**Spring-return pneumatic valve actuator, quarter turn**

**Who needs it**
- A rental firm that hires out shut-off valves for plant shutdowns. Units are trucked between sites, stand outdoors and meet stiff, neglected valves.
- If air fails, the valve must close by itself, clockwise seen from above.

**Performance**
- 90° of travel, and at least 2° more past each end, because the valve's own stops set the ends.
- Closing without air: at least 450 N m at every angle.
- Opening at 5.5 bar: at least 800 N m at every angle.
- Peak at 8 bar: 2,110 N m at the start of travel.
- Clean air to 8 bar; −20 to +80 °C.
- 50,000 strokes between overhauls.

**Size and mass**
- At most 1,000 mm long and 320 mm wide, without the solenoid valve.
- At most 75 kg, for the firm's small hoists.

**Must fit**
- Valve: ISO 5211 F16, with four 3/4-10 UNC screws on a 165 mm circle, a 130 mm spigot and a 46 mm double-square stem, 50 mm long. Some hire valves lack the recess, so the spigot must come off by hand.
- Top: VDI/VDE 3845, with M5 holes at 130 × 30 mm and a shaft end 30 mm high with a 4 mm slot and M6 hole.
- Switch box: four M6 screws on a 50 mm circle, above the shaft.
- Solenoid valve (3/2, NAMUR): two 1/4 NPT ports 24 mm apart, M5 holes in rows 32 mm apart.

**Use and service**
- Valve position readable without power.
- Overhaul in the hire yard with hand tools. Stored force must stay held while the unit is opened.

**Cost and making**
- 500 a year; works cost at most €1,500.
- The maker is a light-engineering works with its own foundry and machine shop.
- No single tool above €30,000. One fitter with a hoist builds each unit.

# The design

**1. Three torques set one piston area**

The springs must close the valve with 450 N m at their weakest, which is at closed. I aim a little above 500. Air must overcome them and still give 2,110 N m at 8 bar, so air alone must make about 2,620 N m. I assume that 90% reaches the shaft.

**2. Two opposed pistons on one pinion**

With a 48 mm arm, each of two pistons needs 2,620 / (2 × 0.048 × 0.9) = 30.3 kN. At 0.8 MPa that is 37,900 mm², so the bore is 220 mm.

One piston on the same arm would need a 311 mm bore. With 10 mm walls it is 331 mm wide, past the 320 limit. It would also push the pinion sideways with its whole rack force, whereas two opposed racks cancel.

**3. The 48 mm arm**

A 180 mm bore would need a 72 mm arm for the same torque. The rack's roots would then lie 81 mm from the axis, with 9 mm left for rack and bearing. At 48 mm they lie at 57.3, which leaves room for both.

The pinion has 16 teeth of module 6. I allow 3° past each end, so the swing is 96° and the stroke 48 × 1.676 = 80.4 mm. Each rack's tip meets the other piston at the inner end. The piston's rim meets the cap at the outer end.

**4. Keeping the rack out of the pinion**

On opening, the 48 mm offset tips each rack into the pinion, while the teeth push it away. With the pistons in, the mesh is 109.5 mm from the head's wear ring. At 20° the teeth give 0.364 × 109.5 = 40, less than 48, and the rack climbs in. At 25° they give 0.466 × 109.5 = 51, and it stays back, though only by 6% and without tooth friction, which has still to be worked in.

An acetal block behind the rack takes this push to the bore. Its worst case is the start of closing: (0.466 × 190 + 48) / 150.5 × 10.16 kN = 9.2 kN, or 1.6 MPa on the 69 × 84 mm between the block's lead-ins.

**5. Springs that fit in a metre**

Each end has one spring of 19 mm wire, 176 mm outside, with 6.5 active coils: 52.8 N/mm. With 112 mm of preload it gives 5.9 kN with the pistons in and 10.2 kN with them out. Shear reaches about 700 MPa at the inside of the coil.

Twice the coils would even out the torque. But 15 coils of 19 mm are 285 mm solid, and the open piston leaves 213. The unit would grow to at least 1,047 mm.

**6. Aluminium for size, steel for torque**

Body, caps, pistons and retractor plates are A356, about 36 kg by estimate. In iron they would weigh about 97 kg and break the 75 kg limit alone.

Steel racks bolted to the pistons would carry more, but add two machined pieces and their joints. For the cost aim, the racks are drawn cast with the pistons. At the 22 kN peak the flanks bear about 410 MPa, at 5.5 bar and full stroke about 270. The peak is too high for cast aluminium: A356-T6 yields at about 200 MPa, and in line contact at about 1.8 × 200 = 360. Before release the racks must become steel ones, which the model doesn't have yet.

**7. A pinion that goes in from below**

The pinion is 42CrMo4 with hardened teeth. Its 111.6 mm tip circle passes a 120 mm lower seat. Its weakest ring, 82 mm outside and 67 inside at the broach undercut, sees 35 MPa at 2,110 N m.

An acetal bush guides it above and a split acetal band below. Because the lower seal is larger, air pushes the pinion down: 0.8 × π/4 × (120² − 60.8²) = 6.7 kN. A circlip, a stainless washer and an acetal ring carry this to the top pad at about 2.1 MPa.

**8. Caps held by a wire**

Bolted caps would need rows of tapped holes and a wider flange. Instead, a 3.175 mm flexible stainless key fills matching grooves in body and cap. With a piston on its stop at 8 bar the cap carries 30.4 kN. Over 650 mm of key that is 15 MPa of shear, counted as solid wire; what the wound core bears must be proved by test.

The grooves would cut the piston seals on assembly. The bore's ends are therefore 223 mm wide, and the O-ring, 221.6 mm across on its piston, passes clear. A ramp then squeezes it into the honed bore.

**9. Air without hoses**

The supply port leads straight between the pistons. The other port meets a 16.5 mm gallery in a rear rib, which breathes into both spring chambers. Pressed balls close its ends. Notches in the cap spigots keep the way open when the pistons rest there. There are no cables.

**10. What the hirer touches**

- A split acetal ring forms the valve spigot and snaps out by hand.
- A nylon disc on the shaft shows the position with upright flags, 54 mm wide and 20 high. Through the bracket's open sides they show red with the valve closed and yellow with it open. Only the middle flag counts: the other colour shows 13 mm wide at each side of it, and the band's yellow hoop runs below it in both positions. The disc's two pointers alone would not do: they are 0.5 mm high, in the disc's own colour, and with the valve open they lie under the bracket.
- A stainless hat bracket carries the switch box.
- The top pad also has four 5/8-11 UNC holes.

**Making it at 500 a year**

- Body and pistons: sand cast, because a core or a swept web forms them; then machined. A pressure die for the body would break the tool limit.
- Caps and retractor plates: gravity die cast, as simple round shapes with draft. One die of each kind serves both ends.
- All castings: T6 before machining, conversion coated after; body and caps powder coated.
- Springs: coiled, ends ground, coated.
- Pinion: turned, milled, broached, hobbed, hardened, ground, coated. A neck gives the hob its run-out.
- Upper bush, blocks, red indicator and its yellow band: moulded. The bush is then turned to size.
- Split bands, location ring and key heads: turned.
- Bracket, thrust washer and nameplate: laser cut; the bracket is bent four times. The thrust ring is cut from acetal sheet.
- Bought: keys, nitrile O-rings, M24 plugs, circlip, balls, screws and rivets.

**Assembly**

1. Press in the gallery balls and rivet on the nameplate.
2. Fit bearings and seals to the pinion. Push it in from below and add thrust ring, washer and circlip.
3. Dress both pistons, offer them to the pinion and turn it clockwise to draw them in.
4. On the bench, draw cap, spring and retractor plate together with an M20 rod. Push the group in, feed in the key and screw its head down on an O-ring.
5. Remove the rods and fit the plugs.
6. Snap the yellow band onto the indicator from below. Add location ring, indicator and bracket. Leak test with soap solution.

Grease all sliding faces and seals. For service, the rods go in before any key comes out, so the springs stay held.

**Check against the brief**

- Travel: met, 90° and 3° past each end.
- Closing without air, clockwise: met by calculation, 520 N m at closed and 865 at open.
- Opening at 5.5 bar: met by calculation, 1,280 falling to 940 N m.
- Peak at 8 bar: missed. At the valve's closed position it is 2,105 N m, or 0.2% short; only 3° past closed is it 2,117. Cutting the spring preload to 110 mm would give 2,114, and 513 for closing. All this hangs on the assumed 90%, which must be measured.
- 8 bar: the 10 mm barrel sees 0.8 × 110 / 10 = 8.8 MPa. Proof and leakage to be tested.
- −20 to +80 °C, outdoors and on trucks: to be tested. The split bands have room to grow.
- 50,000 strokes: not shown. The rack flanks are the weak spot, so the steel racks must come first, then the life test.
- Length: met, 902 mm over the plugs. Width: met, 279 mm.
- Mass: not shown. It is 67 kg by estimate without the spring cages and steel racks, for which 8 kg are left; both have to be drawn and weighed.
- Valve, top, switch-box and solenoid interfaces: met, with 3/4-10 UNC on 165 mm, a 130 mm spigot and a 46 mm double square 50 deep; M5 at 130 × 30 mm and a 30 mm shaft end with 4 mm slot and M6; 6.6 mm holes on 50 mm; 1/4 NPT 24 mm apart and M5 rows 32 mm apart. The spigot comes off by hand.
- Position without power: met from front and rear, red for closed and yellow for open. The flags stand 9 to 29 mm above the top pad, and the bracket's plate starts at 52, so it doesn't hide them. The distance at which they can be read is to be tested, and whether the other colour beside the middle flag misleads.
- Hand-tool overhaul with held springs: missed, because it relies on the fitter using the rods. If they are forgotten, 5.9 kN stands behind a cap whose key is being drawn, or 10.2 kN if a stuck valve holds the pistons out. Before release each spring must be permanently caged between its cap and retractor plate, which adds cost and mass; the cage takes hold only with the pistons fully in, so on a valve the rods must still go in first. A plain tie from the plate through the cap would stand 80.4 mm out of each end with the valve open, and 872 + 2 × 80.4 = 1,033 mm breaks the length limit. So the cage must telescope inside the cap. Its shape, its hold in the cast cap and plate, and a way to draw the spring into it that leaves the rod's path free have still to be worked out. The model doesn't have these cages.
- €1,500: not costed. Keyed caps and shared end pieces serve it; steel racks and cages add to it and must be in the costing.
- Tool limit and one-fitter build: tools not costed, build to be tested.

One more trade-off remains: closing torque falls as the valve shuts. One question is open: the spring chambers have no filter, so they rely on a solenoid valve that refills them with its own exhaust. The firm must be asked whether its valves do; any other needs a filter where it breathes.

design.py (build123d, millimetres) builds the pieces and their assembly, and ends with product, the parts list, where each made piece names the folder of its shop programs. Part 1 of 2:

FILE: design.py
"""Quarter-turn pneumatic valve actuator with spring return: two opposed rack pistons on one pinion."""

import functools
import math

from build123d import *


ON_BASE = (Align.CENTER, Align.CENTER, Align.MIN)
UNDER_TOP = (Align.CENTER, Align.CENTER, Align.MAX)
DRILL_POINT = 118
EDGE = 0.5  # edge break on machined pieces

# Body. X is the bore, Z the pinion, the origin is where they cross.
BORE_D = 220
BARREL_D = 240
BODY_HALF = 228
BORE_HALF = 196.5  # the honed length, each way
MOUTH_D = 223  # the ends are wider than a piston's O-ring, which so passes key groove, key entry and vent untouched
MOUTH_RAMP = 5  # length of the 17 degree ramp that then squeezes it into the bore
MOUTH_LEAD = (3, 1)  # length and rise of the lead-in for the cap's O-ring
TOP_Z = 131
FOOT_Z = -138
PAD_HALF_X, PAD_HALF_FLAT, PAD_HALF_Y = 96, 81, 81  # six-sided outline of the top pad and the foot
PAD_CORNER = 18
TOP_SLOPE, FOOT_SLOPE, SIDE_SLOPE = 15, 17, 4
BOSS_ROOT = 50  # height above and below the axis where the bosses start, inside the barrel
BOSS_BLEND = 7
PANEL_W, PANEL_H, PANEL_Z, PANEL_RISE, PANEL_CORNER, PANEL_SLOPE = 218, 48, -11, 3, 18, 20
KEEL_W, KEEL_RISE, KEEL_ROUND = 14, 4, 2  # a low rib under the barrel, from the foot to each end

# Gallery in a rib along the back
GALLERY_R, GALLERY_ANGLE = 128, 10
GALLERY_Y = GALLERY_R * math.cos(math.radians(GALLERY_ANGLE))
GALLERY_Z = GALLERY_R * math.sin(math.radians(GALLERY_ANGLE))
GALLERY_D = 16.5  # wide enough for a twist drill to reach the middle
RIB_R, RIB_DRAFT, RIB_BLEND = 15, 3, 6
BALL_D, BALL_SEAT_D, BALL_SEAT_DEPTH = 17.5, 17.44, 16  # an 11/16 inch reamer, 0.02 under
BALL_X = BODY_HALF - 9
VENT_D, VENT_X, VENT_ANGLE = 6, 205.5, 75  # from the gallery to each spring chamber

# NAMUR solenoid pad, VDI/VDE 3845. It stands upright: the supply port above, the breather below, level with the gallery
PORT_PITCH, PORT_SCREW_ROWS = 24, 32
PORT_Y, PORT_Z = 156, GALLERY_Z + PORT_PITCH / 2
PORT_PAD_W, PORT_PAD_H, PORT_PAD_CORNER, PORT_PAD_DRAFT, PORT_PAD_BLEND = 48, 58, 8, 3, 4
SUPPLY, BREATHER = (0, -PORT_PITCH / 2), (0, PORT_PITCH / 2)  # on the pad, whose y points down
# The standard's four M5 holes: two midway between the ports hold the valve, and one beside each port takes its coding pin
PORT_SCREWS = [(-PORT_SCREW_ROWS / 2, SUPPLY[1]), (-PORT_SCREW_ROWS / 2, 0), (PORT_SCREW_ROWS / 2, 0), (PORT_SCREW_ROWS / 2, BREATHER[1])]
PASSAGE_D = 7
PASSAGES = [(SUPPLY, 64), (BREATHER, PORT_Y - GALLERY_Y)]  # each port, and how deep it is drilled

# Tapped holes: major diameter, pitch, tap drill, thread depth, drill depth
FOOT_THREAD = (19.05, 2.54, 16.5, 30, 34)  # 3/4-10 UNC, as deep as ISO 5211 F16 asks; a flat bottom leaves 5.4 to the bore
TOP_THREAD = (15.875, 25.4 / 11, 13.5, 20, 25)  # 5/8-11 UNC
M5_THREAD = (5, 0.8, 4.2, 10, 13)
PORT_SCREW_THREAD = (5, 0.8, 4.2, 8, 11)
PORT_THREAD = (13.7, 25.4 / 18, 11.4, 11, 14)  # 1/4 NPT without its taper
KEY_THREAD = (10, 1.5, 8.5, 26, 29)
STEM_THREAD = (6, 1, 5, 16, 19)  # VDI/VDE 3845 shaft end
FLAT_BOTTOMED = [FOOT_THREAD]
FLANGE_PCD = 165  # ISO 5211 F16
ACCESSORY_HOLES = (130, 30)  # VDI/VDE 3845

# Cap keys
KEY_D, KEY_LENGTH = 3.175, 707
KEY_X = 213.5
KEY_GROOVE_D, KEY_GROOVE_EDGE = 3.4, 0.2  # half-round seats in body and cap make one round channel
KEY_ANGLE = 22  # where the entry touches the groove, above the rear horizontal
KEY_SEAT = 72  # from there to the face that the head bears on
KEY_ENTRY_D, KEY_SPOT_D = 5, 20
KEY_BOSS_R, KEY_BOSS_STOCK = 12, 2
KEY_RING = (10, 2)
KEY_RING_SEAT = (15.5, 1.5)
KEY_HEAD_D, KEY_HEAD_H, KEY_SHANK = 18, 9, 23
KEY_NECK = (7.8, 3)
KEY_SLOT = (2.5, 3)
KEY_NIPPLE = (5.5, 4)  # sleeve swaged on the key's end
KEY_CHAMBER, KEY_THROAT = (6, 4.5), (3.5, 4)  # width and height of the T-slot's two parts; the head turns on the nipple, and its flat ledge draws the key out with up to 500 N
KEY_CHAMBER_Z = KEY_THROAT[1] + KEY_CHAMBER[1] / 2 - KEY_SHANK
KEY_LEAD = KEY_SEAT + KEY_CHAMBER_Z + KEY_NIPPLE[1] / 2  # the part of the key that lies in the straight entry
KEY_WRAP = math.degrees((KEY_LENGTH - KEY_LEAD) / (MOUTH_D / 2))

# Gearing
# At 25 degrees the teeth push each rack back onto its bearing block (0.466 x 109.5 to the wear ring) harder than its 48 offset tips it into the pinion.
# At the 8 bar peak, 22 kN on 137 of face, the rack's flanks bear 410 MPa and its roots 50; at the rated force, 270 and 22.
MODULE, TEETH, SHIFT, PRESSURE_ANGLE = 6, 16, 0.3, 25
BACKLASH = 0.15  # on pinion and rack each
PITCH_R = MODULE * TEETH / 2
TIP_R = PITCH_R + MODULE * (1 + SHIFT)
ROOT_R = TIP_R - 2.25 * MODULE
FORM_R = 44.5  # where the pinion's flanks run into their full round root
RACK_FILLET = 0.32 * MODULE
TOOTH_PITCH = math.pi * MODULE
RACK_LINE = PITCH_R + MODULE * SHIFT
QUARTER_TURN, OVERTRAVEL = 90, 3  # the pinion runs on past closed and past open, so that the valve's seat or a stop block sets its ends
SWING = QUARTER_TURN + 2 * OVERTRAVEL
STROKE, OVERRUN = PITCH_R * math.radians(SWING), PITCH_R * math.radians(OVERTRAVEL)

# Pinion and its seats, heights from the bore's axis
LOWER_BORE_D, UPPER_BORE_D = 120, 60.8
BUSH_D, BUSH_H, BUSH_SEAT_Z = 76, 16, 120
SEAT_LEAD = 1  # chamfer at the mouths of the seats
END_PLAY = 0.5
JOURNAL_D, LAND_D, STUB_D, LOWER_NECK_D, UPPER_NECK_D = 60, 118.8, 100, 82, 74
PINION_END_Z, LAND_Z, LAND_TOP_Z = FOOT_Z + 2, FOOT_Z + 5, -109  # the neck above the land gives the hob its run-out
TEETH_HALF, TEETH_CHAMFER = 69, 2
SHOULDER_Z = BUSH_SEAT_Z - BUSH_H - END_PLAY
SHAFT_END_Z = 140
STEM_H, STEM_FLATS, STEM_D, STEM_SLOT = 30, 38, 54, 4  # VDI/VDE 3845 shaft end
STEM_Z = TOP_Z + STEM_H
UPPER_RING, LOWER_RING = (54, 3.5), (114, 3.5)  # bore and cord of the O-rings
SHAFT_GROOVE_W = 4.1
UPPER_GROOVE = (55, 122.5)  # diameter and lower edge
LOWER_GROOVE = (114.3, -130.5)
BAND_T, BAND_GAP, BAND_PLAY = 1.6, 6, 0.5  # split acetal rings, turned to thickness; the gap takes their growth to 80 C
LOWER_BAND_W, LOWER_BAND_Z, LOWER_BAND_D = 12, -117.5, 116.6  # it stands 0.5 proud of the land, and wholly below the bore
SOCKET_FLATS, SOCKET_DEPTH, SOCKET_PILOT = 46, 50, 49  # ISO 5211 double square
SOCKET_LEAD = (67, 30)  # diameter and angle to the face of the countersink that finds the valve's stem
CHIP_ROOM = (67, 5)  # undercut for the broach
THRUST_T, THRUST_D, WASHER_T, WASHER_D, THRUST_BORE = 1.5, 90, 1.5, 88, 60.4
CLIP_Z = TOP_Z + THRUST_T + WASHER_T
CLIP_T, CLIP_GROOVE_D, CLIP_GROOVE_W = 2, 57, 2.15  # DIN 471, 60 x 2
CLIP_LUG, CLIP_BACK, CLIP_HOLE, CLIP_LUG_W, CLIP_GAP = 7.4, 5.8, 2.5, 5, 6.3
BUSH_BORE, BUSH_PRESS = 60.35, 0.1  # the bore closes by 0.12 in its seat
RECESS_COUNT, RECESS_W, RECESS_ARC, RECESS_DEPTH = 12, 3.5, 20, 13
SPIGOT_D, SPIGOT_H = 130, 4  # ISO 5211 F16 spigot on the location ring
COUNTERBORE_D, COUNTERBORE_DEPTH, UNDERCUT = 124, 5, 2  # the ring snaps into a 45 degree undercut
LOCATION_BORE, LOCATION_SEAT, LOCATION_PLAY, LOCATION_BARB, LOCATION_GAP = 102, 4.5, 0.2, 0.7, 6
AXIS_Z = SPIGOT_H - FOOT_Z

# Indicator
INDICATOR_D, INDICATOR_SKIRT, INDICATOR_WALL, INDICATOR_PLAY = 78, 4.5, 2, 0.5
CATCH, CATCH_BEAM = 0.8, (34, 1.9)  # two beams, so long and wide, snap so deep into a groove at the stem's root
ARROW = (8, 5, 0.5)  # width, length and height of each pointer
FLAG_W, FLAG_H, FLAG_T = 54, 20, 2.5  # two red flags on the disc and two yellow ones on the open band, seen through the bracket's open sides
FLAG_FIT = 0.05  # between the disc's skirt and the band's hoop
MOULD_DRAFT = 1

# Piston, along X from its stop pad
PISTON_X = 85  # stop pad to pinion, with the pistons together
PISTON_D, CROWN_X, PISTON_LENGTH, PISTON_CHAMFER = 218.6, 2, 34, 1.5
BORE_RING = (211, 5)
RING_GROOVE_D, RING_GROOVE_W = 211.6, 5.7
PISTON_GROOVE_X = 6
WEAR_RING_W, WEAR_RING_X, WEAR_RING_D = 12, 24.5, 216.6  # it stands 0.6 proud of the head, and runs to the end of the honed bore
POCKET_D, POCKET_X = 188, 18
DISH_D, DISH_DEPTH = 150, 1.5  # the crown is left as cast inside the plate's seat
ARM_LENGTH = 2 * PISTON_X
ARM_BACK_R, ARM_HALF_W, CAST_DRAFT, ARM_BLEND, ARM_CORNER = 105, 70, 1, 3, 10
RACK_X = -PISTON_X - OVERRUN  # the tooth that faces the pinion when the valve is just closed
RACK_GAPS = range(-5, 2)  # tooth gaps, counted from that tooth
WEB_R, WEB_START, WEB_END_Y = 61, 46, 38
CHEEK_T, CHEEK_ROOT_Y = 14, -37
FLUTE_FLOOR, FLUTE_W, FLUTE_PITCH = -78, 12, 48  # at the head; at the rack's tip 17.7 are left under the roots, 1.3 tooth depths
STOP_PAD_D, STOP_PAD_Y = 38, 80
BLOCK_L, BLOCK_W, BLOCK_CORNER, BLOCK_FLOOR, BLOCK_PLAY = 75, 84, 5.5, 90, 0.35
BLOCK_X = -PISTON_X - 41
BLOCK_R, BLOCK_WALL, BLOCK_RIB, BLOCK_CELL, BLOCK_CELLS = 109.9, 2.8, 2, 7, (8, 9)
BLOCK_LEAD = (3, 1)  # length and rise of the lead-in at each end of its back
PEG_HOLE, PEG_HOLE_DEPTH, PEG_PRESS, PEG_H, PEG_BORE = 10, 7, 0.1, 5.5, 7  # two hollow pegs keep the block on the rack until the bore shuts it in
PEG_PITCH = 5 * (BLOCK_CELL + BLOCK_RIB)

# Retractor plate, along Z from the face that lies on the piston
PLATE_D, PLATE_T = 187.7, 10
PILOT_D, PILOT_H, PILOT_WALL = 136, 24, 7  # the pilot reaches past the spring's whole end coil
HAT_D, HAT_TIP_D, HAT_H, HAT_TIP = 84, 56, 100, 26
HAT_HOLLOW = (72, 28)  # its diameters at the back and under the tip: the wall thickens toward the tip, which feeds the casting
ROD_THREAD = (20, 2.5, 17.5)
PLATE_X = PISTON_X + POCKET_X

# Cap, along Z from the face that lies on the body
CAP_FLANGE_T, CAP_FLANGE_ROUND, CAP_BLEND = 12, 6, 6
CAP_ROOT_D, CAP_NOSE_D, CAP_NOSE_Z, CAP_NOSE_ROUND = 215, 206, 190, 14
CAP_DOME_Z, CAP_BOSS_D, CAP_LENGTH = 205, 48, 208
CAP_SPIGOT_D = MOUTH_D - 0.2
CAP_SPIGOT = BODY_HALF - (PISTON_X + PISTON_LENGTH + STROKE)  # its end is the piston's outer stop
CAP_RELIEF = (217, 9)  # diameter and length of the spigot's end, which leaves the vent's air a way round to the notches
CAP_LEAD = 1  # chamfer on the spigot's end and on its step
CAP_RING, CAP_GROOVE_D, CAP_GROOVE_Z = (214, 5), 214.6, -9.5
CAP_KEY_Z = KEY_X - BODY_HALF
CAP_MOUTH_D, CAP_FLOOR_D, CAP_FLOOR_Z, CAP_FLOOR_ROUND = 198, 186, 178, 3
CAP_HOLLOW = (56, 188)  # inner diameter and depth of the hollow inside the spring seat
CAP_PILOT = (134, 22, 5)  # diameter, height and crest width of the ring that centres the spring
CAP_PILOT_DRAFT, CAP_PILOT_ROUND = 3, 2
CAP_NOTCH = (16, 8.5, 4)  # width, depth and number of the air notches
BOLT_THREAD = (24, 3, 21)  # its core passes the M20 retractor rod
BOLT_FLATS, BOLT_HEAD_H, BOLT_LENGTH = 36, 15, 30
BOLT_RING = (24, 3)
BOLT_RING_SEAT = (32, 2.3)

# Springs, with closed and ground ends: 53 N/mm, 5.9 kN with the pistons together and 10.2 kN apart
SPRING_WIRE, SPRING_D, SPRING_COILS, SPRING_PRELOAD = 19, 176, 6.5, 112
SHEAR_MODULUS = 81500
SPRING_RATE = SHEAR_MODULUS * SPRING_WIRE**4 / (8 * (SPRING_D - SPRING_WIRE) ** 3 * SPRING_COILS)
SPRING_X = PLATE_X + PLATE_T
SPRING_FITTED = BODY_HALF + CAP_FLOOR_Z - SPRING_X
SPRING_FREE = SPRING_FITTED + SPRING_PRELOAD

# Switch box bracket
BRACKET_T, BRACKET_BEND, BRACKET_H, BRACKET_W, BRACKET_SPAN, BRACKET_DEPTH = 3, 4, 55, 106, 152, 58
BRACKET_SCREW_HOLE = 5.5
BRACKET_SHAFT_HOLE, BRACKET_PCD, BRACKET_BOX_HOLE = 30, 50, 6.6  # ISO 5211 F05
SCREW_D, SCREW_LENGTH, SCREW_HEAD_D, SCREW_HEAD_H = 5, 10, 9.5, 3.7

# Nameplate
NAMEPLATE_W, NAMEPLATE_H, NAMEPLATE_T, NAMEPLATE_CORNER = 64, 26, 0.8, 2
NAMEPLATE_UP = 56  # its middle, up the foot's front from the valve face
RIVET_PITCH, RIVET_D, RIVET_LENGTH, RIVET_HEAD, RIVET_HOLE_DEPTH = 54, 3, 6, (5.2, 1.8), 7
RIVET_CLEARANCE = 3.2


def tan(degrees):
    return math.tan(math.radians(degrees))


def toward(degrees):
    """The unit vector across the bore that rises so far above the rear horizontal."""
    return Vector(0, math.cos(math.radians(degrees)), math.sin(math.radians(degrees)))


def point_length(d):
    return d / 2 / tan(DRILL_POINT / 2)


def corners_at(sketch, *points):
    """The sketch's vertices that lie nearest to these points."""
    return [sketch.vertices().sort_by_distance((*p, 0))[0] for p in points]


def drilled_hole(d, depth):
    """The room of a drilled hole, from the origin down."""
    with BuildPart() as hole:
        with BuildSketch(Plane.XZ) as outline:
            Polygon((0, 0), (0, -depth - point_length(d)), (d / 2, -depth), (d / 2, 0), align=None)
        revolve(outline.sketch, Axis.Z)
    return hole.part


def tapped_hole(thread):
    """The room of a blind tapped hole, from the origin down."""
    d, _, core, thread_depth, depth = thread
    with BuildPart() as hole:
        if thread in FLAT_BOTTOMED:
            Cylinder(core / 2, depth, align=UNDER_TOP)
        else:
            add(drilled_hole(core, depth))
        Cylinder(d / 2, thread_depth, align=UNDER_TOP)
    return hole.part


def pad_outline(rise, slope):
    """The six-sided section of a boss, so far from its pad."""
    x, flat, y = PAD_HALF_X + rise * tan(SIDE_SLOPE), PAD_HALF_FLAT, PAD_HALF_Y + rise * tan(slope)
    flat += rise * tan(SIDE_SLOPE) - (y - PAD_HALF_Y) * (PAD_HALF_X - PAD_HALF_FLAT) / PAD_HALF_Y
    with BuildSketch() as outline:
        Polygon((x, 0), (flat, y), (-flat, y), (-x, 0), (-flat, -y), (flat, -y), align=None)
        fillet(outline.vertices(), PAD_CORNER)
    return outline.sketch


KEY_WAY = toward(KEY_ANGLE - 90)  # out of the key's entry
KEY_TOUCH = toward(KEY_ANGLE) * (MOUTH_D / 2)
KEY_SEATS = [Plane(KEY_TOUCH + KEY_WAY * KEY_SEAT + Vector(x, 0, 0), (1, 0, 0), KEY_WAY) for x in (KEY_X, -KEY_X)]
FOOT_FRONT = Plane((0, -PAD_HALF_Y, FOOT_Z), (1, 0, 0), toward(180 + FOOT_SLOPE))
NAMEPLATE_SEAT = Plane(FOOT_FRONT.from_local_coords((0, NAMEPLATE_UP, 0)), FOOT_FRONT.x_dir, FOOT_FRONT.z_dir)
PORT_FACE = Plane((0, PORT_Y, PORT_Z), (1, 0, 0), (0, 1, 0))
# Slanted drillings: where each starts, its way and its length
VENTS = [
    (toward(GALLERY_ANGLE) * (MOUTH_D / 2 - VENT_D) + Vector(side * (VENT_X + VENT_D / tan(VENT_ANGLE)), 0, 0),
     (toward(GALLERY_ANGLE) * tan(VENT_ANGLE) - Vector(side, 0, 0)).normalized(),
     (GALLERY_R - MOUTH_D / 2 + VENT_D) / math.sin(math.radians(VENT_ANGLE)))
    for side in (1, -1)
]


@functools.cache
def body_skin(stock=0):
    """The body's outside as it is cast; stock lengthens it at its machined faces."""
    with BuildPart() as skin:
        with BuildSketch(Plane.YZ) as section:
            with Locations(Rot(Z=-90)):
                Circle(BARREL_D / 2)
            with Locations((GALLERY_Y, GALLERY_Z)):
                Circle(RIB_R)
            nose = [Vector(GALLERY_Y, GALLERY_Z) + Vector(RIB_R, 0).rotate(Axis.Z, side * (90 - RIB_DRAFT)) for side in (-1, 1)]
            root = [p + Vector(-2 * RIB_R, side * 2 * RIB_R * tan(RIB_DRAFT)) for p, side in zip(nose, (-1, 1))]
            Polygon(root[0], nose[0], nose[1], root[1], align=None)
            fillet([v for v in section.vertices() if abs(math.hypot(v.X, v.Y) - BARREL_D / 2) < 0.01 and v.Y > 1], RIB_BLEND)
        extrude(amount=BODY_HALF + stock, both=True)

        for pad_z, slope in ((TOP_Z, TOP_SLOPE), (FOOT_Z, FOOT_SLOPE)):
            side = math.copysign(1, pad_z)
            sections = [Pos(Z=pad_z - side * rise) * pad_outline(rise, slope) for rise in (-stock, abs(pad_z) - BOSS_ROOT)]
            loft(sections, ruled=True)
            fillet(skin.edges(Select.NEW), BOSS_BLEND)

        with BuildSketch(Plane.YZ) as keel:
            with Locations((0, -BARREL_D / 2 - KEEL_RISE)):
                Polygon((0, 0), *[(side * (KEEL_W / 2 + up * tan(2 * RIB_DRAFT)), up + KEEL_W / 2 * tan(RIB_DRAFT))
                                  for side, up in ((1, 0), (1, 2 * KEEL_RISE), (-1, 2 * KEEL_RISE), (-1, 0))], align=None)
            fillet(corners_at(keel.sketch_local, *[(side * KEEL_W / 2, -BARREL_D / 2 - KEEL_RISE) for side in (1, -1)]), KEEL_ROUND)
        extrude(amount=BODY_HALF + stock, both=True)

        root = PORT_Y - BORE_D / 2 + 2 * RIB_R
        with BuildSketch(PORT_FACE.offset(-root)):
            spread = root * tan(PORT_PAD_DRAFT)
            RectangleRounded(PORT_PAD_W + 2 * spread, PORT_PAD_H + 2 * spread, PORT_PAD_CORNER + spread)
        extrude(amount=root + stock, taper=PORT_PAD_DRAFT)
        fillet(skin.edges(Select.NEW), PORT_PAD_BLEND)

        for seat in KEY_SEATS:
            with BuildSketch(seat.offset(KEY_BOSS_STOCK)):
                Circle(KEY_BOSS_R)
                with Locations((0, KEY_BOSS_R)):
                    Trapezoid(2 * KEY_BOSS_R + 4 * KEY_BOSS_R * tan(RIB_DRAFT), 2 * KEY_BOSS_R, 90 - RIB_DRAFT, rotation=180)
            extrude(amount=-KEY_SEAT * 2 / 3)

        with BuildPart() as panel:
            with BuildSketch(Plane.XZ.offset(BORE_D / 2)):
                with Locations((0, PANEL_Z)):
                    RectangleRounded(PANEL_W + 6, PANEL_H + 6, PANEL_CORNER + 3)
            extrude(amount=BARREL_D / 2 + 2 * PANEL_RISE - BORE_D / 2, taper=PANEL_SLOPE)
            Cylinder(BARREL_D / 2 + PANEL_RISE, 2 * BODY_HALF, rotation=(0, 90, 0), mode=Mode.INTERSECT)
            fillet(panel.faces().filter_by(GeomType.CYLINDER).sort_by(SortBy.AREA)[-1].edges(), PANEL_RISE * 2 / 3)
    return skin.part


def bore_outline():
    """One end of the bore's section as (x, r), outward: ramp, mouth and lead-in."""
    mouth = MOUTH_D / 2
    return [(BORE_HALF, BORE_D / 2), (BORE_HALF + MOUTH_RAMP, mouth), (BODY_HALF - MOUTH_LEAD[0], mouth), (BODY_HALF, mouth + MOUTH_LEAD[1])]


FLANGE_HOLES = [(FLANGE_PCD / 2 * math.cos(a), FLANGE_PCD / 2 * math.sin(a)) for a in (math.radians(45 + 90 * k) for k in range(4))]
ACCESSORY_POINTS = [(i * ACCESSORY_HOLES[0] / 2, j * ACCESSORY_HOLES[1] / 2) for i, j in ((1, 1), (-1, 1), (-1, -1), (1, -1))]


def make_body():
    with BuildPart() as body:
        add(body_skin())

        with BuildSketch(Plane.XZ):
            half = [*bore_outline(), (BODY_HALF, 0)]
            Polygon(*[(-x, r) for x, r in reversed(half)], *half, align=None)
            with Locations((KEY_X, MOUTH_D / 2), (-KEY_X, MOUTH_D / 2)):  # key grooves, with their lips broken
                Circle(KEY_GROOVE_D / 2)
                Trapezoid(KEY_GROOVE_D + 2 * KEY_GROOVE_EDGE, 2 * KEY_GROOVE_EDGE, 45, align=(Align.CENTER, Align.MIN))
        revolve(axis=Axis.X, mode=Mode.SUBTRACT)

        with BuildSketch(Plane.XZ):  # the pinion's two seats
            low, up, bush = LOWER_BORE_D / 2, UPPER_BORE_D / 2, BUSH_D / 2
            lip, floor = COUNTERBORE_D / 2, FOOT_Z + COUNTERBORE_DEPTH
            Polygon((0, FOOT_Z), (lip + SEAT_LEAD, FOOT_Z), (lip, FOOT_Z + SEAT_LEAD), (lip, floor - UNDERCUT), (lip + UNDERCUT, floor),
                    (low + SEAT_LEAD, floor), (low, floor + SEAT_LEAD), (low, 0), (bush, 0), (bush, BUSH_SEAT_Z),
                    (up + SEAT_LEAD, BUSH_SEAT_Z), (up, BUSH_SEAT_Z + SEAT_LEAD), (up, TOP_Z - EDGE), (up + EDGE, TOP_Z), (0, TOP_Z), align=None)
        revolve(axis=Axis.Z, mode=Mode.SUBTRACT)

        valve_face, top_pad = Plane((0, 0, FOOT_Z), (1, 0, 0), (0, 0, -1)), Plane.XY.offset(TOP_Z)
        for face, points, thread in ((valve_face, FLANGE_HOLES, FOOT_THREAD), (top_pad, FLANGE_HOLES, TOP_THREAD), (top_pad, ACCESSORY_POINTS, M5_THREAD),
                                     (PORT_FACE, [SUPPLY, BREATHER], PORT_THREAD), (PORT_FACE, PORT_SCREWS, PORT_SCREW_THREAD)):
            hole = tapped_hole(thread)
            with Locations(face), Locations(*points):
                add(hole, mode=Mode.SUBTRACT)

        with Locations((0, GALLERY_Y, GALLERY_Z)):
            Cylinder(GALLERY_D / 2, 2 * BODY_HALF, rotation=(0, 90, 0), mode=Mode.SUBTRACT)
            with Locations((BODY_HALF, 0, 0), (-BODY_HALF, 0, 0)):
                Cylinder(BALL_SEAT_D / 2, 2 * BALL_SEAT_DEPTH, rotation=(0, 90, 0), mode=Mode.SUBTRACT)
        for start, way, depth in VENTS:
            hole = drilled_hole(VENT_D, depth)
            with Locations(Plane(start, z_dir=-way)):
                add(hole, mode=Mode.SUBTRACT)
        for port, depth in PASSAGES:
            hole = drilled_hole(PASSAGE_D, depth)
            with Locations(PORT_FACE), Locations(port):
                add(hole, mode=Mode.SUBTRACT)

        key_thread, key_entry = tapped_hole(KEY_THREAD), drilled_hole(KEY_ENTRY_D, KEY_SEAT - KEY_ENTRY_D)
        with Locations(*KEY_SEATS):
            Cylinder(KEY_SPOT_D / 2, KEY_SPOT_D, align=ON_BASE, mode=Mode.SUBTRACT)
            Cylinder(KEY_RING_SEAT[0] / 2, KEY_RING_SEAT[1], align=UNDER_TOP, mode=Mode.SUBTRACT)
            add(key_thread, mode=Mode.SUBTRACT)
            add(key_entry, mode=Mode.SUBTRACT)

        rivet_hole = drilled_hole(RIVET_D, RIVET_HOLE_DEPTH)
        with Locations(NAMEPLATE_SEAT), GridLocations(RIVET_PITCH, 0, 2, 1):
            add(rivet_hole, mode=Mode.SUBTRACT)
    return body.part


def cap_casting(stock=0):
    """The cap as it is cast; stock stands on the spigot, the flange's face and the boss."""
    spigot, flange, lean = CAP_SPIGOT_D / 2, BARREL_D / 2, tan(CAST_DRAFT) if stock else 0
    mouth, boss, (narrow, hollow) = -CAP_SPIGOT - stock, CAP_BOSS_D / 2, CAP_HOLLOW
    mouth_r = CAP_MOUTH_D / 2 + stock * (CAP_MOUTH_D - CAP_FLOOR_D) / 2 / (CAP_FLOOR_Z + CAP_SPIGOT)
    root, rim, nose = (CAP_ROOT_D / 2, CAP_FLANGE_T), (flange - CAP_FLANGE_T * tan(2 * CAST_DRAFT), CAP_FLANGE_T), (CAP_NOSE_D / 2, CAP_NOSE_Z)
    dome_r = ((nose[0] ** 2 - boss**2) / (CAP_DOME_Z - CAP_NOSE_Z) + CAP_DOME_Z - CAP_NOSE_Z) / 2
    (pilot_d, height, crest), slope = CAP_PILOT, tan(CAP_PILOT_DRAFT)
    tip = pilot_d / 2 - height * slope
    pilot = [(tip - crest, CAP_FLOOR_Z - height), (tip, CAP_FLOOR_Z - height), (pilot_d / 2, CAP_FLOOR_Z)]
    well = [(narrow / 2 - 3, CAP_FLOOR_Z), (narrow / 2, hollow), (tip - crest - height * slope, hollow - 4)]
    corner = (CAP_FLOOR_D / 2, CAP_FLOOR_Z)
    with BuildPart() as cap:
        with BuildSketch(Plane.XZ) as section:
            with BuildLine():
                Polyline((boss, CAP_DOME_Z), (boss - (CAP_LENGTH + stock - CAP_DOME_Z) * tan(10), CAP_LENGTH + stock), (0, CAP_LENGTH + stock), (0, CAP_FLOOR_Z), *well, *pilot, corner,
                         (mouth_r, mouth), (spigot + stock, mouth), (spigot + stock + CAP_SPIGOT * lean, -stock),
                         (flange + stock * tan(2 * CAST_DRAFT), -stock), rim, root, nose)
                RadiusArc(nose, (boss, CAP_DOME_Z), -dome_r)
            make_face()
            for corners, radius in (([nose], CAP_NOSE_ROUND), ([rim], CAP_FLANGE_ROUND), ([root], CAP_BLEND), ([*well, corner], CAP_FLOOR_ROUND),
                                    (pilot, CAP_PILOT_ROUND), ([(boss, CAP_DOME_Z)], 2)):
                fillet(corners_at(section.sketch_local, *corners), radius)
            if stock:
                fillet(corners_at(section.sketch_local, (spigot + stock, -stock)), CAP_FLOOR_ROUND)
        revolve(axis=Axis.Z)
        width, depth, count = CAP_NOTCH
        with BuildSketch(Plane.XY.offset(-CAP_SPIGOT + depth)):
            with PolarLocations(spigot, count):
                Rectangle(3 * width, width)
        extrude(amount=-depth - stock, taper=-10, mode=Mode.SUBTRACT)
    return cap.part


def spigot_outline():
    """The spigot's turned end as (r, z), from its tip to its full diameter."""
    r, relief, step = CAP_SPIGOT_D / 2, CAP_RELIEF[0] / 2, CAP_RELIEF[1] - CAP_SPIGOT
    return [(relief - CAP_LEAD, -CAP_SPIGOT), (relief, CAP_LEAD - CAP_SPIGOT), (relief, step), (r - CAP_LEAD, step), (r, step + CAP_LEAD)]


def make_cap():
    with BuildPart() as cap:
        add(cap_casting())
        with BuildSketch(Plane.XZ):
            r = CAP_SPIGOT_D / 2
            Polygon((r, -CAP_SPIGOT), *reversed(spigot_outline()), align=None)
            with Locations((CAP_GROOVE_D / 2, CAP_GROOVE_Z)):
                Rectangle(r - CAP_GROOVE_D / 2, RING_GROOVE_W, align=(Align.MIN, Align.MIN))
            with Locations((MOUTH_D / 2, CAP_KEY_Z)):
                Circle(KEY_GROOVE_D / 2)
        revolve(axis=Axis.Z, mode=Mode.SUBTRACT)
        with Locations((0, 0, CAP_LENGTH)):
            CounterBoreHole(BOLT_THREAD[0] / 2, BOLT_RING_SEAT[0] / 2, BOLT_RING_SEAT[1])
    return cap.part


def piston_casting(stock=0):
    """The piston as it is cast; stock stands on every face that is machined."""
    lean = tan(CAST_DRAFT) if stock else 0
    tip, tooth_top, centre = -ARM_LENGTH - stock, -(RACK_LINE - MODULE), -PISTON_X
    with BuildPart() as piston:
        with BuildSketch(Plane.YZ.offset(CROWN_X)) as arm:
            Circle(ARM_BACK_R)
            Rectangle(2 * ARM_BACK_R, 2 * ARM_HALF_W, mode=Mode.INTERSECT)
            with Locations((WEB_END_Y + MODULE, 0)):
                Rectangle(BORE_D, BORE_D, align=(Align.MIN, Align.CENTER), mode=Mode.SUBTRACT)
            fillet(arm.vertices().sort_by(Axis.X)[:2], ARM_CORNER)
            with Locations((CHEEK_ROOT_Y, 0)):  # two cheeks brace the rack
                RectangleRounded(BORE_D, 2 * (ARM_HALF_W - CHEEK_T), ARM_CORNER, align=(Align.MIN, Align.CENTER), mode=Mode.SUBTRACT)
            with Locations((-ARM_BACK_R, 0)), GridLocations(0, FLUTE_PITCH, 1, 2):  # two flutes along the back core the arm out
                SlotOverall(2 * (ARM_BACK_R + FLUTE_FLOOR), FLUTE_W, mode=Mode.SUBTRACT)
        extrude(amount=tip - CROWN_X, taper=CAST_DRAFT)
        with BuildSketch() as side:  # the web sweeps from the rack round the pinion
            web = (centre + WEB_START, -math.sqrt(WEB_R**2 - WEB_START**2))
            rack = [(tip, tooth_top + stock / 2), (web[0], tooth_top + stock / 2 + (web[0] - tip) * lean)]
            with BuildLine():
                Polyline((centre + WEB_R, 0), (CROWN_X, WEB_END_Y), (CROWN_X, -BORE_D), (tip, -BORE_D), *rack, web)
                RadiusArc(web, (centre + WEB_R, 0), -WEB_R)
            make_face()
        extrude(amount=BORE_D, both=True, mode=Mode.INTERSECT)
        with BuildSketch() as section:
            rim, dish = PISTON_D / 2 + stock, POCKET_X - DISH_DEPTH
            head = (CROWN_X, rim), (dish, rim + 2 * dish * lean), (PISTON_LENGTH + stock, rim)
            corner = (POCKET_X + stock, POCKET_D / 2 - stock - 3 * POCKET_X * lean)
            Polygon((CROWN_X, 0), *head, (PISTON_LENGTH + stock, POCKET_D / 2 - stock), corner,
                    (POCKET_X + stock, DISH_D / 2 + stock), (dish, DISH_D / 2 - DISH_DEPTH), (dish, 0), align=None)
            if stock:
                fillet(corners_at(section, corner), ARM_BLEND)
        revolve(axis=Axis.X)
        crown = piston.faces().filter_by(Plane.YZ).sort_by_distance((CROWN_X, STOP_PAD_Y, 0))[0]
        fillet(crown.inner_wires()[0].edges(), ARM_BLEND)
        with BuildSketch(Plane.YZ.offset(CROWN_X)):
            with Locations((STOP_PAD_Y, 0)):
                Circle(STOP_PAD_D / 2)
        extrude(amount=-CROWN_X - stock, taper=30)
    return piston.part


def piston_grooves():
    """Where each groove of the head starts, its width and its diameter."""
    return [(PISTON_GROOVE_X, RING_GROOVE_W, RING_GROOVE_D), (WEAR_RING_X - (WEAR_RING_W + BAND_PLAY) / 2, WEAR_RING_W + BAND_PLAY, WEAR_RING_D)]


def make_piston():
    with BuildPart() as piston:
        add(piston_casting())
        with BuildSketch():
            r, c = PISTON_D / 2, PISTON_CHAMFER
            for x, width, d in piston_grooves():
                with Locations((x, d / 2)):
                    Rectangle(width, r - d / 2, align=(Align.MIN, Align.MIN))
            Polygon((PISTON_LENGTH, r - c), (PISTON_LENGTH, r), (PISTON_LENGTH - c, r), align=None)
            Polygon((CROWN_X, r - EDGE), (CROWN_X + EDGE, r), (CROWN_X, r), align=None)
            Polygon((PISTON_LENGTH, POCKET_D / 2), (PISTON_LENGTH, POCKET_D / 2 + c), (PISTON_LENGTH - c, POCKET_D / 2), align=None)
        revolve(axis=Axis.X, mode=Mode.SUBTRACT)

        with BuildSketch() as gaps:  # the rack's tooth gaps, with round roots
            mouth = (TOOTH_PITCH / 2 + BACKLASH) + 2 * MODULE * tan(PRESSURE_ANGLE)
            with Locations(*[(RACK_X + (k + 0.5) * TOOTH_PITCH, MODULE - RACK_LINE) for k in RACK_GAPS]):
                Trapezoid(mouth, 2.25 * MODULE, 90 - PRESSURE_ANGLE, rotation=180, align=(Align.CENTER, Align.MIN))
            fillet(gaps.vertices().group_by(Axis.Y)[0], RACK_FILLET)
        extrude(amount=ARM_HALF_W, both=True, mode=Mode.SUBTRACT)

        with BuildSketch(Plane.XZ.offset(BLOCK_FLOOR)):
            with Locations((BLOCK_X, 0)):
                RectangleRounded(BLOCK_L + 2 * BLOCK_PLAY, BLOCK_W + 2 * BLOCK_PLAY, BLOCK_CORNER + BLOCK_PLAY)
        extrude(amount=BORE_D / 2 - BLOCK_FLOOR, mode=Mode.SUBTRACT)
        with Locations(Plane.XZ.offset(BLOCK_FLOOR)), Locations((BLOCK_X, 0)), GridLocations(PEG_PITCH, 0, 2, 1):
            CounterSinkHole(PEG_HOLE / 2, PEG_HOLE / 2 + EDGE, PEG_HOLE_DEPTH, 90)
    return piston.part


def make_bearing_block():
    """Lies on z = 0, its pegs below; its back has the bore's curve and its underside is cored."""
    height, pitch, (lead, rise) = BLOCK_R - BLOCK_FLOOR, BLOCK_CELL + BLOCK_RIB, BLOCK_LEAD
    pegs = [(side * PEG_PITCH / 2, 0) for side in (1, -1)]
    grid = [(place.position.X, place.position.Y) for place in GridLocations(pitch, pitch, *BLOCK_CELLS)]
    with BuildPart() as cell:
        for z in (0, height):
            with BuildSketch(Plane.XY.offset(z)):
                side = BLOCK_CELL - 2 * z * tan(MOULD_DRAFT)
                RectangleRounded(side, side, BLOCK_RIB / 2)
        loft(ruled=True)
    with BuildPart() as cells:
        with Locations(*[point for point in grid if point not in pegs]):
            add(cell.part)
        with BuildSketch(Plane.XY.offset(-PEG_H)):
            with Locations(*pegs):
                Circle(PEG_BORE / 2)
        extrude(amount=height + PEG_H, taper=MOULD_DRAFT / 2)
        with Locations((0, 0, -BLOCK_FLOOR)):
            Cylinder(BLOCK_R - BLOCK_WALL, 2 * BLOCK_L, rotation=(0, 90, 0), mode=Mode.INTERSECT)
    with BuildPart() as block:
        with BuildSketch():
            RectangleRounded(BLOCK_L, BLOCK_W, BLOCK_CORNER)
        extrude(amount=BLOCK_R, taper=MOULD_DRAFT)
        with BuildSketch(Plane.XY.offset(-BLOCK_FLOOR)):
            half = [(BLOCK_L / 2 + lead, 0), (BLOCK_L / 2 + lead, BLOCK_R - 2 * rise), (BLOCK_L / 2 - lead, BLOCK_R)]
            Polygon(*half, *[(-x, r) for x, r in reversed(half)], align=None)
        revolve(axis=Axis((0, 0, -BLOCK_FLOOR), (1, 0, 0)), mode=Mode.INTERSECT)
        with Locations(*pegs):
            Cylinder((PEG_HOLE + PEG_PRESS) / 2, PEG_H, align=UNDER_TOP)
        chamfer(block.edges().group_by(Axis.Z)[0], EDGE)
        add(cells.part, mode=Mode.SUBTRACT)
    return block.part


def plate_casting(stock=0):
    """The retractor plate as it is cast; stock stands on its faces, rim, pilot and tip."""
    lean = tan(2 * CAST_DRAFT) if stock else 0
    seat, crest, hat = PLATE_T + stock, PLATE_T + PILOT_H, (HAT_D - HAT_TIP_D) / 2 / (HAT_H - PLATE_T)
    pilot, hollow = PILOT_D / 2 - PILOT_WALL, (HAT_HOLLOW[0] - HAT_HOLLOW[1]) / 2 / (HAT_H - HAT_TIP)
    cast = [(pilot - 1, PLATE_T), (HAT_D / 2, PLATE_T), (HAT_HOLLOW[1] / 2, HAT_H - HAT_TIP)]
    with BuildPart() as plate:
        with BuildSketch(Plane.XZ) as section:
            Polygon((HAT_HOLLOW[0] / 2 + stock * hollow, -stock), (PLATE_D / 2 + stock + (seat + stock) * lean, -stock), (PLATE_D / 2 + stock, seat),
                    (PILOT_D / 2 + stock + PILOT_H * lean, seat), (PILOT_D / 2 + stock, crest), (pilot, crest), *cast[:2],
                    (HAT_TIP_D / 2 - stock * hat, HAT_H + stock), (0, HAT_H + stock), (0, HAT_H - HAT_TIP), cast[2], align=None)
            fillet(corners_at(section.sketch_local, *cast), ARM_BLEND + 1)
            if stock:
                fillet(corners_at(section.sketch_local, (PILOT_D / 2 + stock, seat)), ARM_BLEND)
        revolve(axis=Axis.Z)
    return plate.part


def make_retractor_plate():
    with BuildPart() as plate:
        add(plate_casting())
        rims = [e for e in plate.edges().filter_by(GeomType.CIRCLE) if abs(2 * e.radius - PLATE_D) < 0.01 and e.center().Z < 1
                or abs(2 * e.radius - PILOT_D) < 0.01 and e.center().Z > PLATE_T + 1]
        chamfer(rims, PISTON_CHAMFER)
        with Locations((0, 0, HAT_H)):
            Hole(ROD_THREAD[0] / 2)
    return plate.part


def make_spring():
    # The tube that the fitted coil fills
    with BuildPart() as spring:
        Cylinder(SPRING_D / 2, SPRING_FITTED, align=ON_BASE)
        Cylinder(SPRING_D / 2 - SPRING_WIRE, SPRING_FITTED, align=ON_BASE, mode=Mode.SUBTRACT)
    return spring.part


def pinion_outline():
    """The pinion's turned outside as (r, z) from the bottom up, without its grooves."""
    land, c, neck, upper, journal, stem = LAND_D / 2, TEETH_CHAMFER, LOWER_NECK_D / 2, UPPER_NECK_D / 2, JOURNAL_D / 2, STEM_D / 2
    return [(STUB_D / 2 - 1, PINION_END_Z), (STUB_D / 2, PINION_END_Z + 1), (STUB_D / 2, LAND_Z), (land - EDGE, LAND_Z), (land, LAND_Z + EDGE),
            (land, LAND_TOP_Z - EDGE), (land - EDGE, LAND_TOP_Z), (neck + 1, LAND_TOP_Z), (neck, LAND_TOP_Z + 1),
            (neck, -TEETH_HALF - 1), (neck + 1, -TEETH_HALF), (TIP_R - c, -TEETH_HALF), (TIP_R, c - TEETH_HALF),
            (TIP_R, TEETH_HALF - c), (TIP_R - c, TEETH_HALF), (upper + c, TEETH_HALF), (upper, TEETH_HALF + c), (upper, SHOULDER_Z - EDGE), (upper - EDGE, SHOULDER_Z),
            (journal, SHOULDER_Z), (journal, SHAFT_END_Z - 1), (journal - 1, SHAFT_END_Z), (stem, SHAFT_END_Z), (stem, STEM_Z - 1), (stem - 1, STEM_Z)]


def pinion_grooves():
    """Each groove's lower edge, width and diameter."""
    return [(LOWER_GROOVE[1], SHAFT_GROOVE_W, LOWER_GROOVE[0]), (LOWER_BAND_Z - (LOWER_BAND_W + BAND_PLAY) / 2, LOWER_BAND_W + BAND_PLAY, LOWER_BAND_D),
            (UPPER_GROOVE[1], SHAFT_GROOVE_W, UPPER_GROOVE[0]), (CLIP_Z + CLIP_T - CLIP_GROOVE_W, CLIP_GROOVE_W, CLIP_GROOVE_D),
            (SHAFT_END_Z, INDICATOR_WALL + INDICATOR_PLAY, STEM_D - 2 * CATCH - INDICATOR_PLAY)]


def tooth_gap():
    """One gap between involute flanks, about +X."""
    base, alpha = PITCH_R * math.cos(math.radians(PRESSURE_ANGLE)), math.radians(PRESSURE_ANGLE)
    half = (TOOTH_PITCH / 2 - 2 * SHIFT * MODULE * math.tan(alpha) + BACKLASH) / (2 * PITCH_R) - (math.tan(alpha) - alpha)

    def flank(r, side):
        roll = math.acos(base / r)
        angle = side * (half + math.tan(roll) - roll)
        return r * math.cos(angle), r * math.sin(angle)

    radii = [FORM_R + (TIP_R + 2 - FORM_R) * (k / 7) ** 1.5 for k in range(8)]
    with BuildSketch() as gap:
        with BuildLine():
            for side in (1, -1):
                Spline(*[flank(r, side) for r in radii])
            ThreePointArc(flank(FORM_R, 1), (ROOT_R, 0), flank(FORM_R, -1))
            Line(flank(radii[-1], 1), flank(radii[-1], -1))
        make_face()
    return gap.sketch


def make_pinion():
    gap, stem_hole = tooth_gap(), tapped_hole(STEM_THREAD)
    with BuildPart() as pinion:
        with BuildSketch(Plane.XZ):
            Polygon((0, PINION_END_Z), *pinion_outline(), (0, STEM_Z), align=None)
            for z, width, d in pinion_grooves():
                with Locations((d / 2, z)):
                    Rectangle(MODULE, width, align=(Align.MIN, Align.MIN), mode=Mode.SUBTRACT)
            floor, pilot = PINION_END_Z + SOCKET_DEPTH + CHIP_ROOM[1], SOCKET_PILOT / 2
            mouth, slope = SOCKET_LEAD[0] / 2, tan(SOCKET_LEAD[1])
            Polygon((0, PINION_END_Z), (mouth, PINION_END_Z), (pilot, PINION_END_Z + (mouth - pilot) * slope), (pilot, floor - CHIP_ROOM[1]), (CHIP_ROOM[0] / 2, floor - CHIP_ROOM[1]),
                    (CHIP_ROOM[0] / 2, floor), (0, floor), align=None, mode=Mode.SUBTRACT)
        revolve(axis=Axis.Z)

        with BuildSketch():
            with PolarLocations(0, TEETH):
                add(gap)
        extrude(amount=TEETH_HALF, both=True, mode=Mode.SUBTRACT)

        with BuildSketch(Plane.XY.offset(PINION_END_Z)):
            Rectangle(SOCKET_FLATS, SOCKET_FLATS)
            Rectangle(SOCKET_FLATS, SOCKET_FLATS, rotation=45)
        extrude(amount=SOCKET_DEPTH, mode=Mode.SUBTRACT)

        with BuildSketch(Plane.XY.offset(SHAFT_END_Z)):
            Circle(JOURNAL_D / 2)
            Rectangle(STEM_FLATS, JOURNAL_D, mode=Mode.SUBTRACT)
        extrude(amount=STEM_H, mode=Mode.SUBTRACT)
        with Locations((0, 0, STEM_Z)):
            Box(STEM_SLOT, STEM_D, STEM_SLOT, align=UNDER_TOP, mode=Mode.SUBTRACT)
            add(stem_hole, mode=Mode.SUBTRACT)
    return pinion.part


def bush_moulding(stock=0):
    """The upper bearing as it is moulded; stock stands on its bore and its outside, which lean away from half its height."""
    outer, inner, lean = (BUSH_D + BUSH_PRESS) / 2 + stock, BUSH_BORE / 2 - stock, BUSH_H / 2 * tan(MOULD_DRAFT) if stock else 0
    with BuildPart() as bush:
        with BuildSketch(Plane.XZ):
            Polygon((inner + lean, 0), (outer - lean, 0), (outer, BUSH_H / 2), (outer - lean, BUSH_H), (inner + lean, BUSH_H), (inner, BUSH_H / 2), align=None)
        revolve(axis=Axis.Z)
        with BuildSketch(Plane.XY.offset(BUSH_H)):  # recesses, facing away from the teeth
            with PolarLocations(0, RECESS_COUNT):
                SlotArc(Edge.make_circle((outer + inner) / 2, start_angle=0, end_angle=RECESS_ARC), RECESS_W)
        extrude(amount=-RECESS_DEPTH, taper=MOULD_DRAFT, mode=Mode.SUBTRACT)
    return bush.part


def make_upper_bearing():
    with BuildPart() as bush:
        add(bush_moulding())
        chamfer([e for e in bush.edges().filter_by(GeomType.CIRCLE) if e.is_closed], EDGE)
    return bush.part


def split_band(groove_d, width):
    """A thin acetal ring about Z, split at +X so that it springs into its groove."""
    with BuildPart() as band:
        with BuildSketch():
            Circle(groove_d / 2 + BAND_T)
            Circle(groove_d / 2, mode=Mode.SUBTRACT)
            Rectangle(groove_d, BAND_GAP, align=(Align.MIN, Align.CENTER), mode=Mode.SUBTRACT)
        extrude(amount=width / 2, both=True)
    return band.part


def make_lower_bearing():
    return split_band(LOWER_BAND_D, LOWER_BAND_W)


def make_wear_ring():
    return split_band(WEAR_RING_D, WEAR_RING_W)


def flat_ring(d, bore, thickness):
    with BuildPart() as ring:
        with BuildSketch():
            Circle(d / 2)
            Circle(bore / 2, mode=Mode.SUBTRACT)
        extrude(amount=thickness)
    return ring.part


def make_thrust_bearing():
    return flat_ring(THRUST_D, THRUST_BORE, THRUST_T)


def make_thrust_washer():
    return flat_ring(WASHER_D, THRUST_BORE, WASHER_T)


def barb_outline():
    """The location ring's barb as (r, z): its root, its crest and the end of its lead-in."""
    seat, root = (COUNTERBORE_D - LOCATION_PLAY) / 2, COUNTERBORE_DEPTH - UNDERCUT
    return [(seat, root), (seat + LOCATION_BARB, root + LOCATION_BARB), (seat, LOCATION_SEAT)]


def make_location_ring():
    """z = 0 is the valve face; the ring is split, so that fingers can spring it in and out."""
    bore, spigot, barb = LOCATION_BORE / 2, SPIGOT_D / 2, barb_outline()
    with BuildPart() as ring:
        with BuildSketch(Plane.XZ) as section:
            Polygon((bore, -SPIGOT_H), (spigot, -SPIGOT_H), (spigot, 0), (barb[0][0], 0), *barb, (bore, LOCATION_SEAT), align=None)
            chamfer(corners_at(section.sketch_local, (spigot, -SPIGOT_H), (bore, LOCATION_SEAT)), EDGE)
        revolve(axis=Axis.Z)
        Box(SPIGOT_D, LOCATION_GAP, SPIGOT_D, align=(Align.MIN, Align.CENTER, Align.CENTER), mode=Mode.SUBTRACT)
    return ring.part


def indicator_flags():
    """Two upright walls at +Y and -Y, just outside the indicator's skirt; they thin toward the top."""
    foot, lean, half = INDICATOR_D / 2, tan(MOULD_DRAFT), FLAG_W / 2
    with BuildPart() as pair:
        with BuildSketch(Plane.XZ):
            Polygon((foot, 0), (foot + FLAG_T, 0), (foot + FLAG_T - FLAG_H * lean, FLAG_H), (foot + FLAG_H * lean, FLAG_H), align=None)
        revolve(axis=Axis.Z)
        with BuildSketch(Plane.XZ):
            Polygon((half, 0), (half - FLAG_H * lean, FLAG_H), (FLAG_H * lean - half, FLAG_H), (-half, 0), align=None)
        extrude(amount=INDICATOR_D, both=True, mode=Mode.INTERSECT)
    return pair.part


def make_indicator():
    """z = 0 lies on the pinion's shoulder; the flats of its hole turn it with the stem, and two beams hold it down."""
    r, wall, lean = INDICATOR_D / 2, INDICATOR_WALL, tan(2 * MOULD_DRAFT)
    top, under = (r - (INDICATOR_SKIRT + wall) * lean, wall), (r - wall - INDICATOR_SKIRT * lean, 0)
    catch, (beam_length, beam) = STEM_D / 2 - CATCH, CATCH_BEAM
    with BuildPart() as disc:
        with BuildSketch(Plane.XZ) as section:
            Polygon((0, 0), under, (r - wall, -INDICATOR_SKIRT), (r, -INDICATOR_SKIRT), top, (0, wall), align=None)
            fillet(corners_at(section.sketch_local, top), wall)
            fillet(corners_at(section.sketch_local, under), EDGE)
        revolve(axis=Axis.Z)
        with BuildSketch(Plane.YZ):  # the hole; a 45 degree ramp on each beam lets go when the disc is pulled
            half = [(catch, 0), (catch, wall - CATCH), (catch + CATCH, wall)]
            Polygon(*half, *[(-y, z) for y, z in reversed(half)], align=None)
        extrude(amount=(STEM_FLATS + INDICATOR_PLAY) / 2, both=True, mode=Mode.SUBTRACT)
        with BuildSketch():
            with GridLocations(0, 2 * catch + 3 * beam, 1, 2):
                SlotOverall(beam_length, beam)
        extrude(amount=wall, mode=Mode.SUBTRACT)
        with BuildSketch(Plane.XY.offset(wall)):  # two pointers in line with the slot
            width, length, height = ARROW
            start = catch + 2 * beam + CATCH
            for side in (1, -1):
                Polygon((side * width / 2, side * start), (0, side * (start + length)), (-side * width / 2, side * start), align=None)
        extrude(amount=height)
        with BuildSketch():  # a ledge carries each red flag outside the skirt
            Circle((INDICATOR_D + FLAG_T) / 2)
            Rectangle(FLAG_W - 1, 2 * INDICATOR_D, mode=Mode.INTERSECT)
            Circle(r - 2 * wall, mode=Mode.SUBTRACT)
        extrude(amount=wall)
        add(indicator_flags())
    return disc.part


def make_open_band():
    """Lies as the indicator does; its hoop springs over the leaning skirt from below, and the red flags keep it from turning."""
    bore, rim, lean = INDICATOR_D / 2 + FLAG_FIT, INDICATOR_D / 2 + FLAG_T, tan(2 * MOULD_DRAFT)
    with BuildPart() as band:
        with BuildSketch(Plane.XZ):
            Polygon((bore, -INDICATOR_SKIRT), (rim, -INDICATOR_SKIRT), (rim, 0), (bore - INDICATOR_SKIRT * lean, 0), align=None)
        revolve(axis=Axis.Z)
        add(Rot(Z=90) * indicator_flags())
    return band.part


def make_key_wire():
    """Curved about Z; the straight end comes up +Y to touch the circle at +X."""
    # A close-wound flexible core, straight when free; it is drawn as it lies in its groove, without its coils
    with BuildPart() as wire:
        with BuildSketch(Plane.XZ):
            with Locations((MOUTH_D / 2, 0)):
                Circle(KEY_D / 2)
        revolve(axis=Axis.Z, revolution_arc=KEY_WRAP)
        with BuildSketch(Plane.XZ):
            with Locations((MOUTH_D / 2, 0)):
                Circle(KEY_D / 2)
        extrude(amount=KEY_LEAD)
        with BuildSketch(Plane.XZ.offset(KEY_LEAD)):
            with Locations((MOUTH_D / 2, 0)):
                Circle(KEY_NIPPLE[0] / 2)
        extrude(amount=-KEY_NIPPLE[1])
    return wire.part


def make_key_head():
    """z = 0 bears on the body; the shank points down."""
    head, shank, neck = KEY_HEAD_D / 2, KEY_THREAD[0] / 2, KEY_NECK[0] / 2
    with BuildPart() as screw:
        with BuildSketch(Plane.XZ) as section:
            Polygon((0, -KEY_SHANK), (shank, -KEY_SHANK), (shank, -KEY_NECK[1]), (neck, -KEY_NECK[1]), (neck, 0), (head, 0), (head, KEY_HEAD_H), (0, KEY_HEAD_H), align=None)
            chamfer(corners_at(section.sketch_local, (shank, -KEY_SHANK), (head, KEY_HEAD_H)), 1)
        revolve(axis=Axis.Z)
        with Locations((0, 0, KEY_HEAD_H)):
            Box(KEY_HEAD_D, *KEY_SLOT, align=UNDER_TOP, mode=Mode.SUBTRACT)
        for (width, height), z in ((KEY_THROAT, -KEY_SHANK), (KEY_CHAMBER, KEY_THROAT[1] - KEY_SHANK)):  # the T-slot, open toward +Y
            with BuildSketch(Plane.XY.offset(z)):
                SlotCenterPoint((0, shank), (0, 0), width)
            extrude(amount=height, mode=Mode.SUBTRACT)
    return screw.part


def make_bracket():
    t, leg, foot, top = BRACKET_T, BRACKET_W / 2, BRACKET_SPAN / 2, BRACKET_H
    half = [(foot, 0), (foot, t), (leg, t), (leg, top)]
    under = [(leg - t, top - t), (leg - t, 0)]
    with BuildPart() as bracket:
        with BuildSketch(Plane.XZ) as section:
            Polygon(*half, *[(-x, z) for x, z in reversed(half)], *[(-x, z) for x, z in reversed(under)], *under, align=None)
            for corners, radius in (([half[2], under[0]], BRACKET_BEND), ([half[3], under[1]], BRACKET_BEND + t)):
                fillet(corners_at(section.sketch_local, *[(side * x, z) for x, z in corners for side in (1, -1)]), radius)
        extrude(amount=BRACKET_DEPTH / 2, both=True)
        fillet([e for e in bracket.edges().filter_by(Axis.Z) if abs(e.center().X) > foot - 1], BRACKET_BEND)
        with Locations(*ACCESSORY_POINTS):
            Hole(BRACKET_SCREW_HOLE / 2)
        Hole(BRACKET_SHAFT_HOLE / 2)
        with PolarLocations(BRACKET_PCD / 2, 4, 45):
            Hole(BRACKET_BOX_HOLE / 2)
    return bracket.part

def make_nameplate():
    with BuildPart() as plate:
        with BuildSketch():
            RectangleRounded(NAMEPLATE_W, NAMEPLATE_H, NAMEPLATE_CORNER)
            with GridLocations(RIVET_PITCH, 0, 2, 1):
                Circle(RIVET_CLEARANCE / 2, mode=Mode.SUBTRACT)
        extrude(amount=NAMEPLATE_T)
    return plate.part


def o_ring(size):
    bore, cord = size
    with BuildPart() as ring:
        Torus((bore + cord) / 2, cord / 2)
    return ring.part


def make_sealing_bolt():
    with BuildPart() as bolt:
        with BuildSketch():
            RegularPolygon(BOLT_FLATS / 2, 6, major_radius=False)
        extrude(amount=BOLT_HEAD_H)
        with BuildSketch(Plane.XZ):
            flat = BOLT_FLATS / 2
            Polygon((0, 0), (flat, 0), (flat + 3, 3 * tan(30)), (flat + 3, BOLT_HEAD_H - 3 * tan(30)), (flat, BOLT_HEAD_H), (0, BOLT_HEAD_H), align=None)
        revolve(axis=Axis.Z, mode=Mode.INTERSECT)
        Cylinder(BOLT_THREAD[0] / 2, BOLT_LENGTH, align=UNDER_TOP)
        chamfer(bolt.edges().sort_by(Axis.Z)[0], 0.6)
    return bolt.part


def make_bracket_screw():
    with BuildPart() as screw:
        Cylinder(SCREW_HEAD_D / 2, SCREW_HEAD_H, align=ON_BASE)
        fillet(screw.edges().sort_by(Axis.Z)[-1], 2)
        Cylinder(SCREW_D / 2, SCREW_LENGTH, align=UNDER_TOP)
        with Locations((0, 0, SCREW_HEAD_H)):
            Box(SCREW_D, 1, 2, align=UNDER_TOP, mode=Mode.SUBTRACT)
            Box(1, SCREW_D, 2, align=UNDER_TOP, mode=Mode.SUBTRACT)
    return screw.part


def make_rivet():
    with BuildPart() as rivet:
        with BuildSketch(Plane.XZ):
            with BuildLine():
                Polyline((0, RIVET_HEAD[1]), (0, -RIVET_LENGTH), (RIVET_D / 2 - 0.3, -RIVET_LENGTH), (RIVET_D / 2, 0.6 - RIVET_LENGTH), (RIVET_D / 2, 0), (RIVET_HEAD[0] / 2, 0))
                TangentArc((0, RIVET_HEAD[1]), (RIVET_HEAD[0] / 2, 0), tangent=(1, 0))
            make_face()
        revolve(axis=Axis.Z)
    return rivet.part


def make_ball():
    with BuildPart() as ball:
        Sphere(BALL_D / 2)
    return ball.part


def make_circlip():
    inner, across = CLIP_GROOVE_D / 2, CLIP_GAP / 2 + CLIP_LUG_W / 2
    with BuildPart() as ring:
        with BuildSketch() as flat:
            with Locations((0, 0.2 * CLIP_BACK)):
                Circle(inner + 0.8 * CLIP_BACK)  # off centre: the ring thins towards its lugs
            with Locations((-across, -0.6 * inner), (across, -0.6 * inner)):
                Rectangle(CLIP_LUG_W, inner + CLIP_LUG, align=(Align.CENTER, Align.MAX))
            Circle(inner + CLIP_LUG, mode=Mode.INTERSECT)
            Circle(inner, mode=Mode.SUBTRACT)
            Rectangle(CLIP_GAP, inner + 2 * CLIP_LUG, align=(Align.CENTER, Align.MAX), mode=Mode.SUBTRACT)
            fillet(flat.vertices(), 0.15 * CLIP_BACK)
            down = math.sqrt((inner + CLIP_LUG - CLIP_HOLE) ** 2 - across**2)
            with Locations((-across, -down), (across, -down)):
                Circle(CLIP_HOLE / 2, mode=Mode.SUBTRACT)  # for the pliers
        extrude(amount=CLIP_T)
    return ring.part


if __name__ == "__main__":
    centre = Pos(Z=AXIS_Z)
    ends = [centre, centre * Rot(Z=180)]  # right, left
    past_closed = centre * Rot(Z=-OVERTRAVEL)

    def along_bore(x, turn=0):
        """At each end, with Z pointing outward."""
        return [end * Pos(X=x) * Rot(Y=90) * Rot(Z=turn) for end in ends]

    cap, piston, plate, spring, block, wear_ring = make_cap(), make_piston(), make_retractor_plate(), make_spring(), make_bearing_block(), make_wear_ring()
    key, key_head, bolt, screw, rivet, ball = make_key_wire(), make_key_head(), make_sealing_bolt(), make_bracket_screw(), make_rivet(), make_ball()
    bore_ring, cap_ring, bolt_ring, key_ring = o_ring(BORE_RING), o_ring(CAP_RING), o_ring(BOLT_RING), o_ring(KEY_RING)
    cap_places = [place * Rot(Z=side * GALLERY_ANGLE) for place, side in zip(along_bore(BODY_HALF), (1, -1))]  # at any other turn, the relief takes the air round to a notch
    key_seats = [centre * seat.location for seat in KEY_SEATS]
    nameplate_seat = centre * NAMEPLATE_SEAT.location
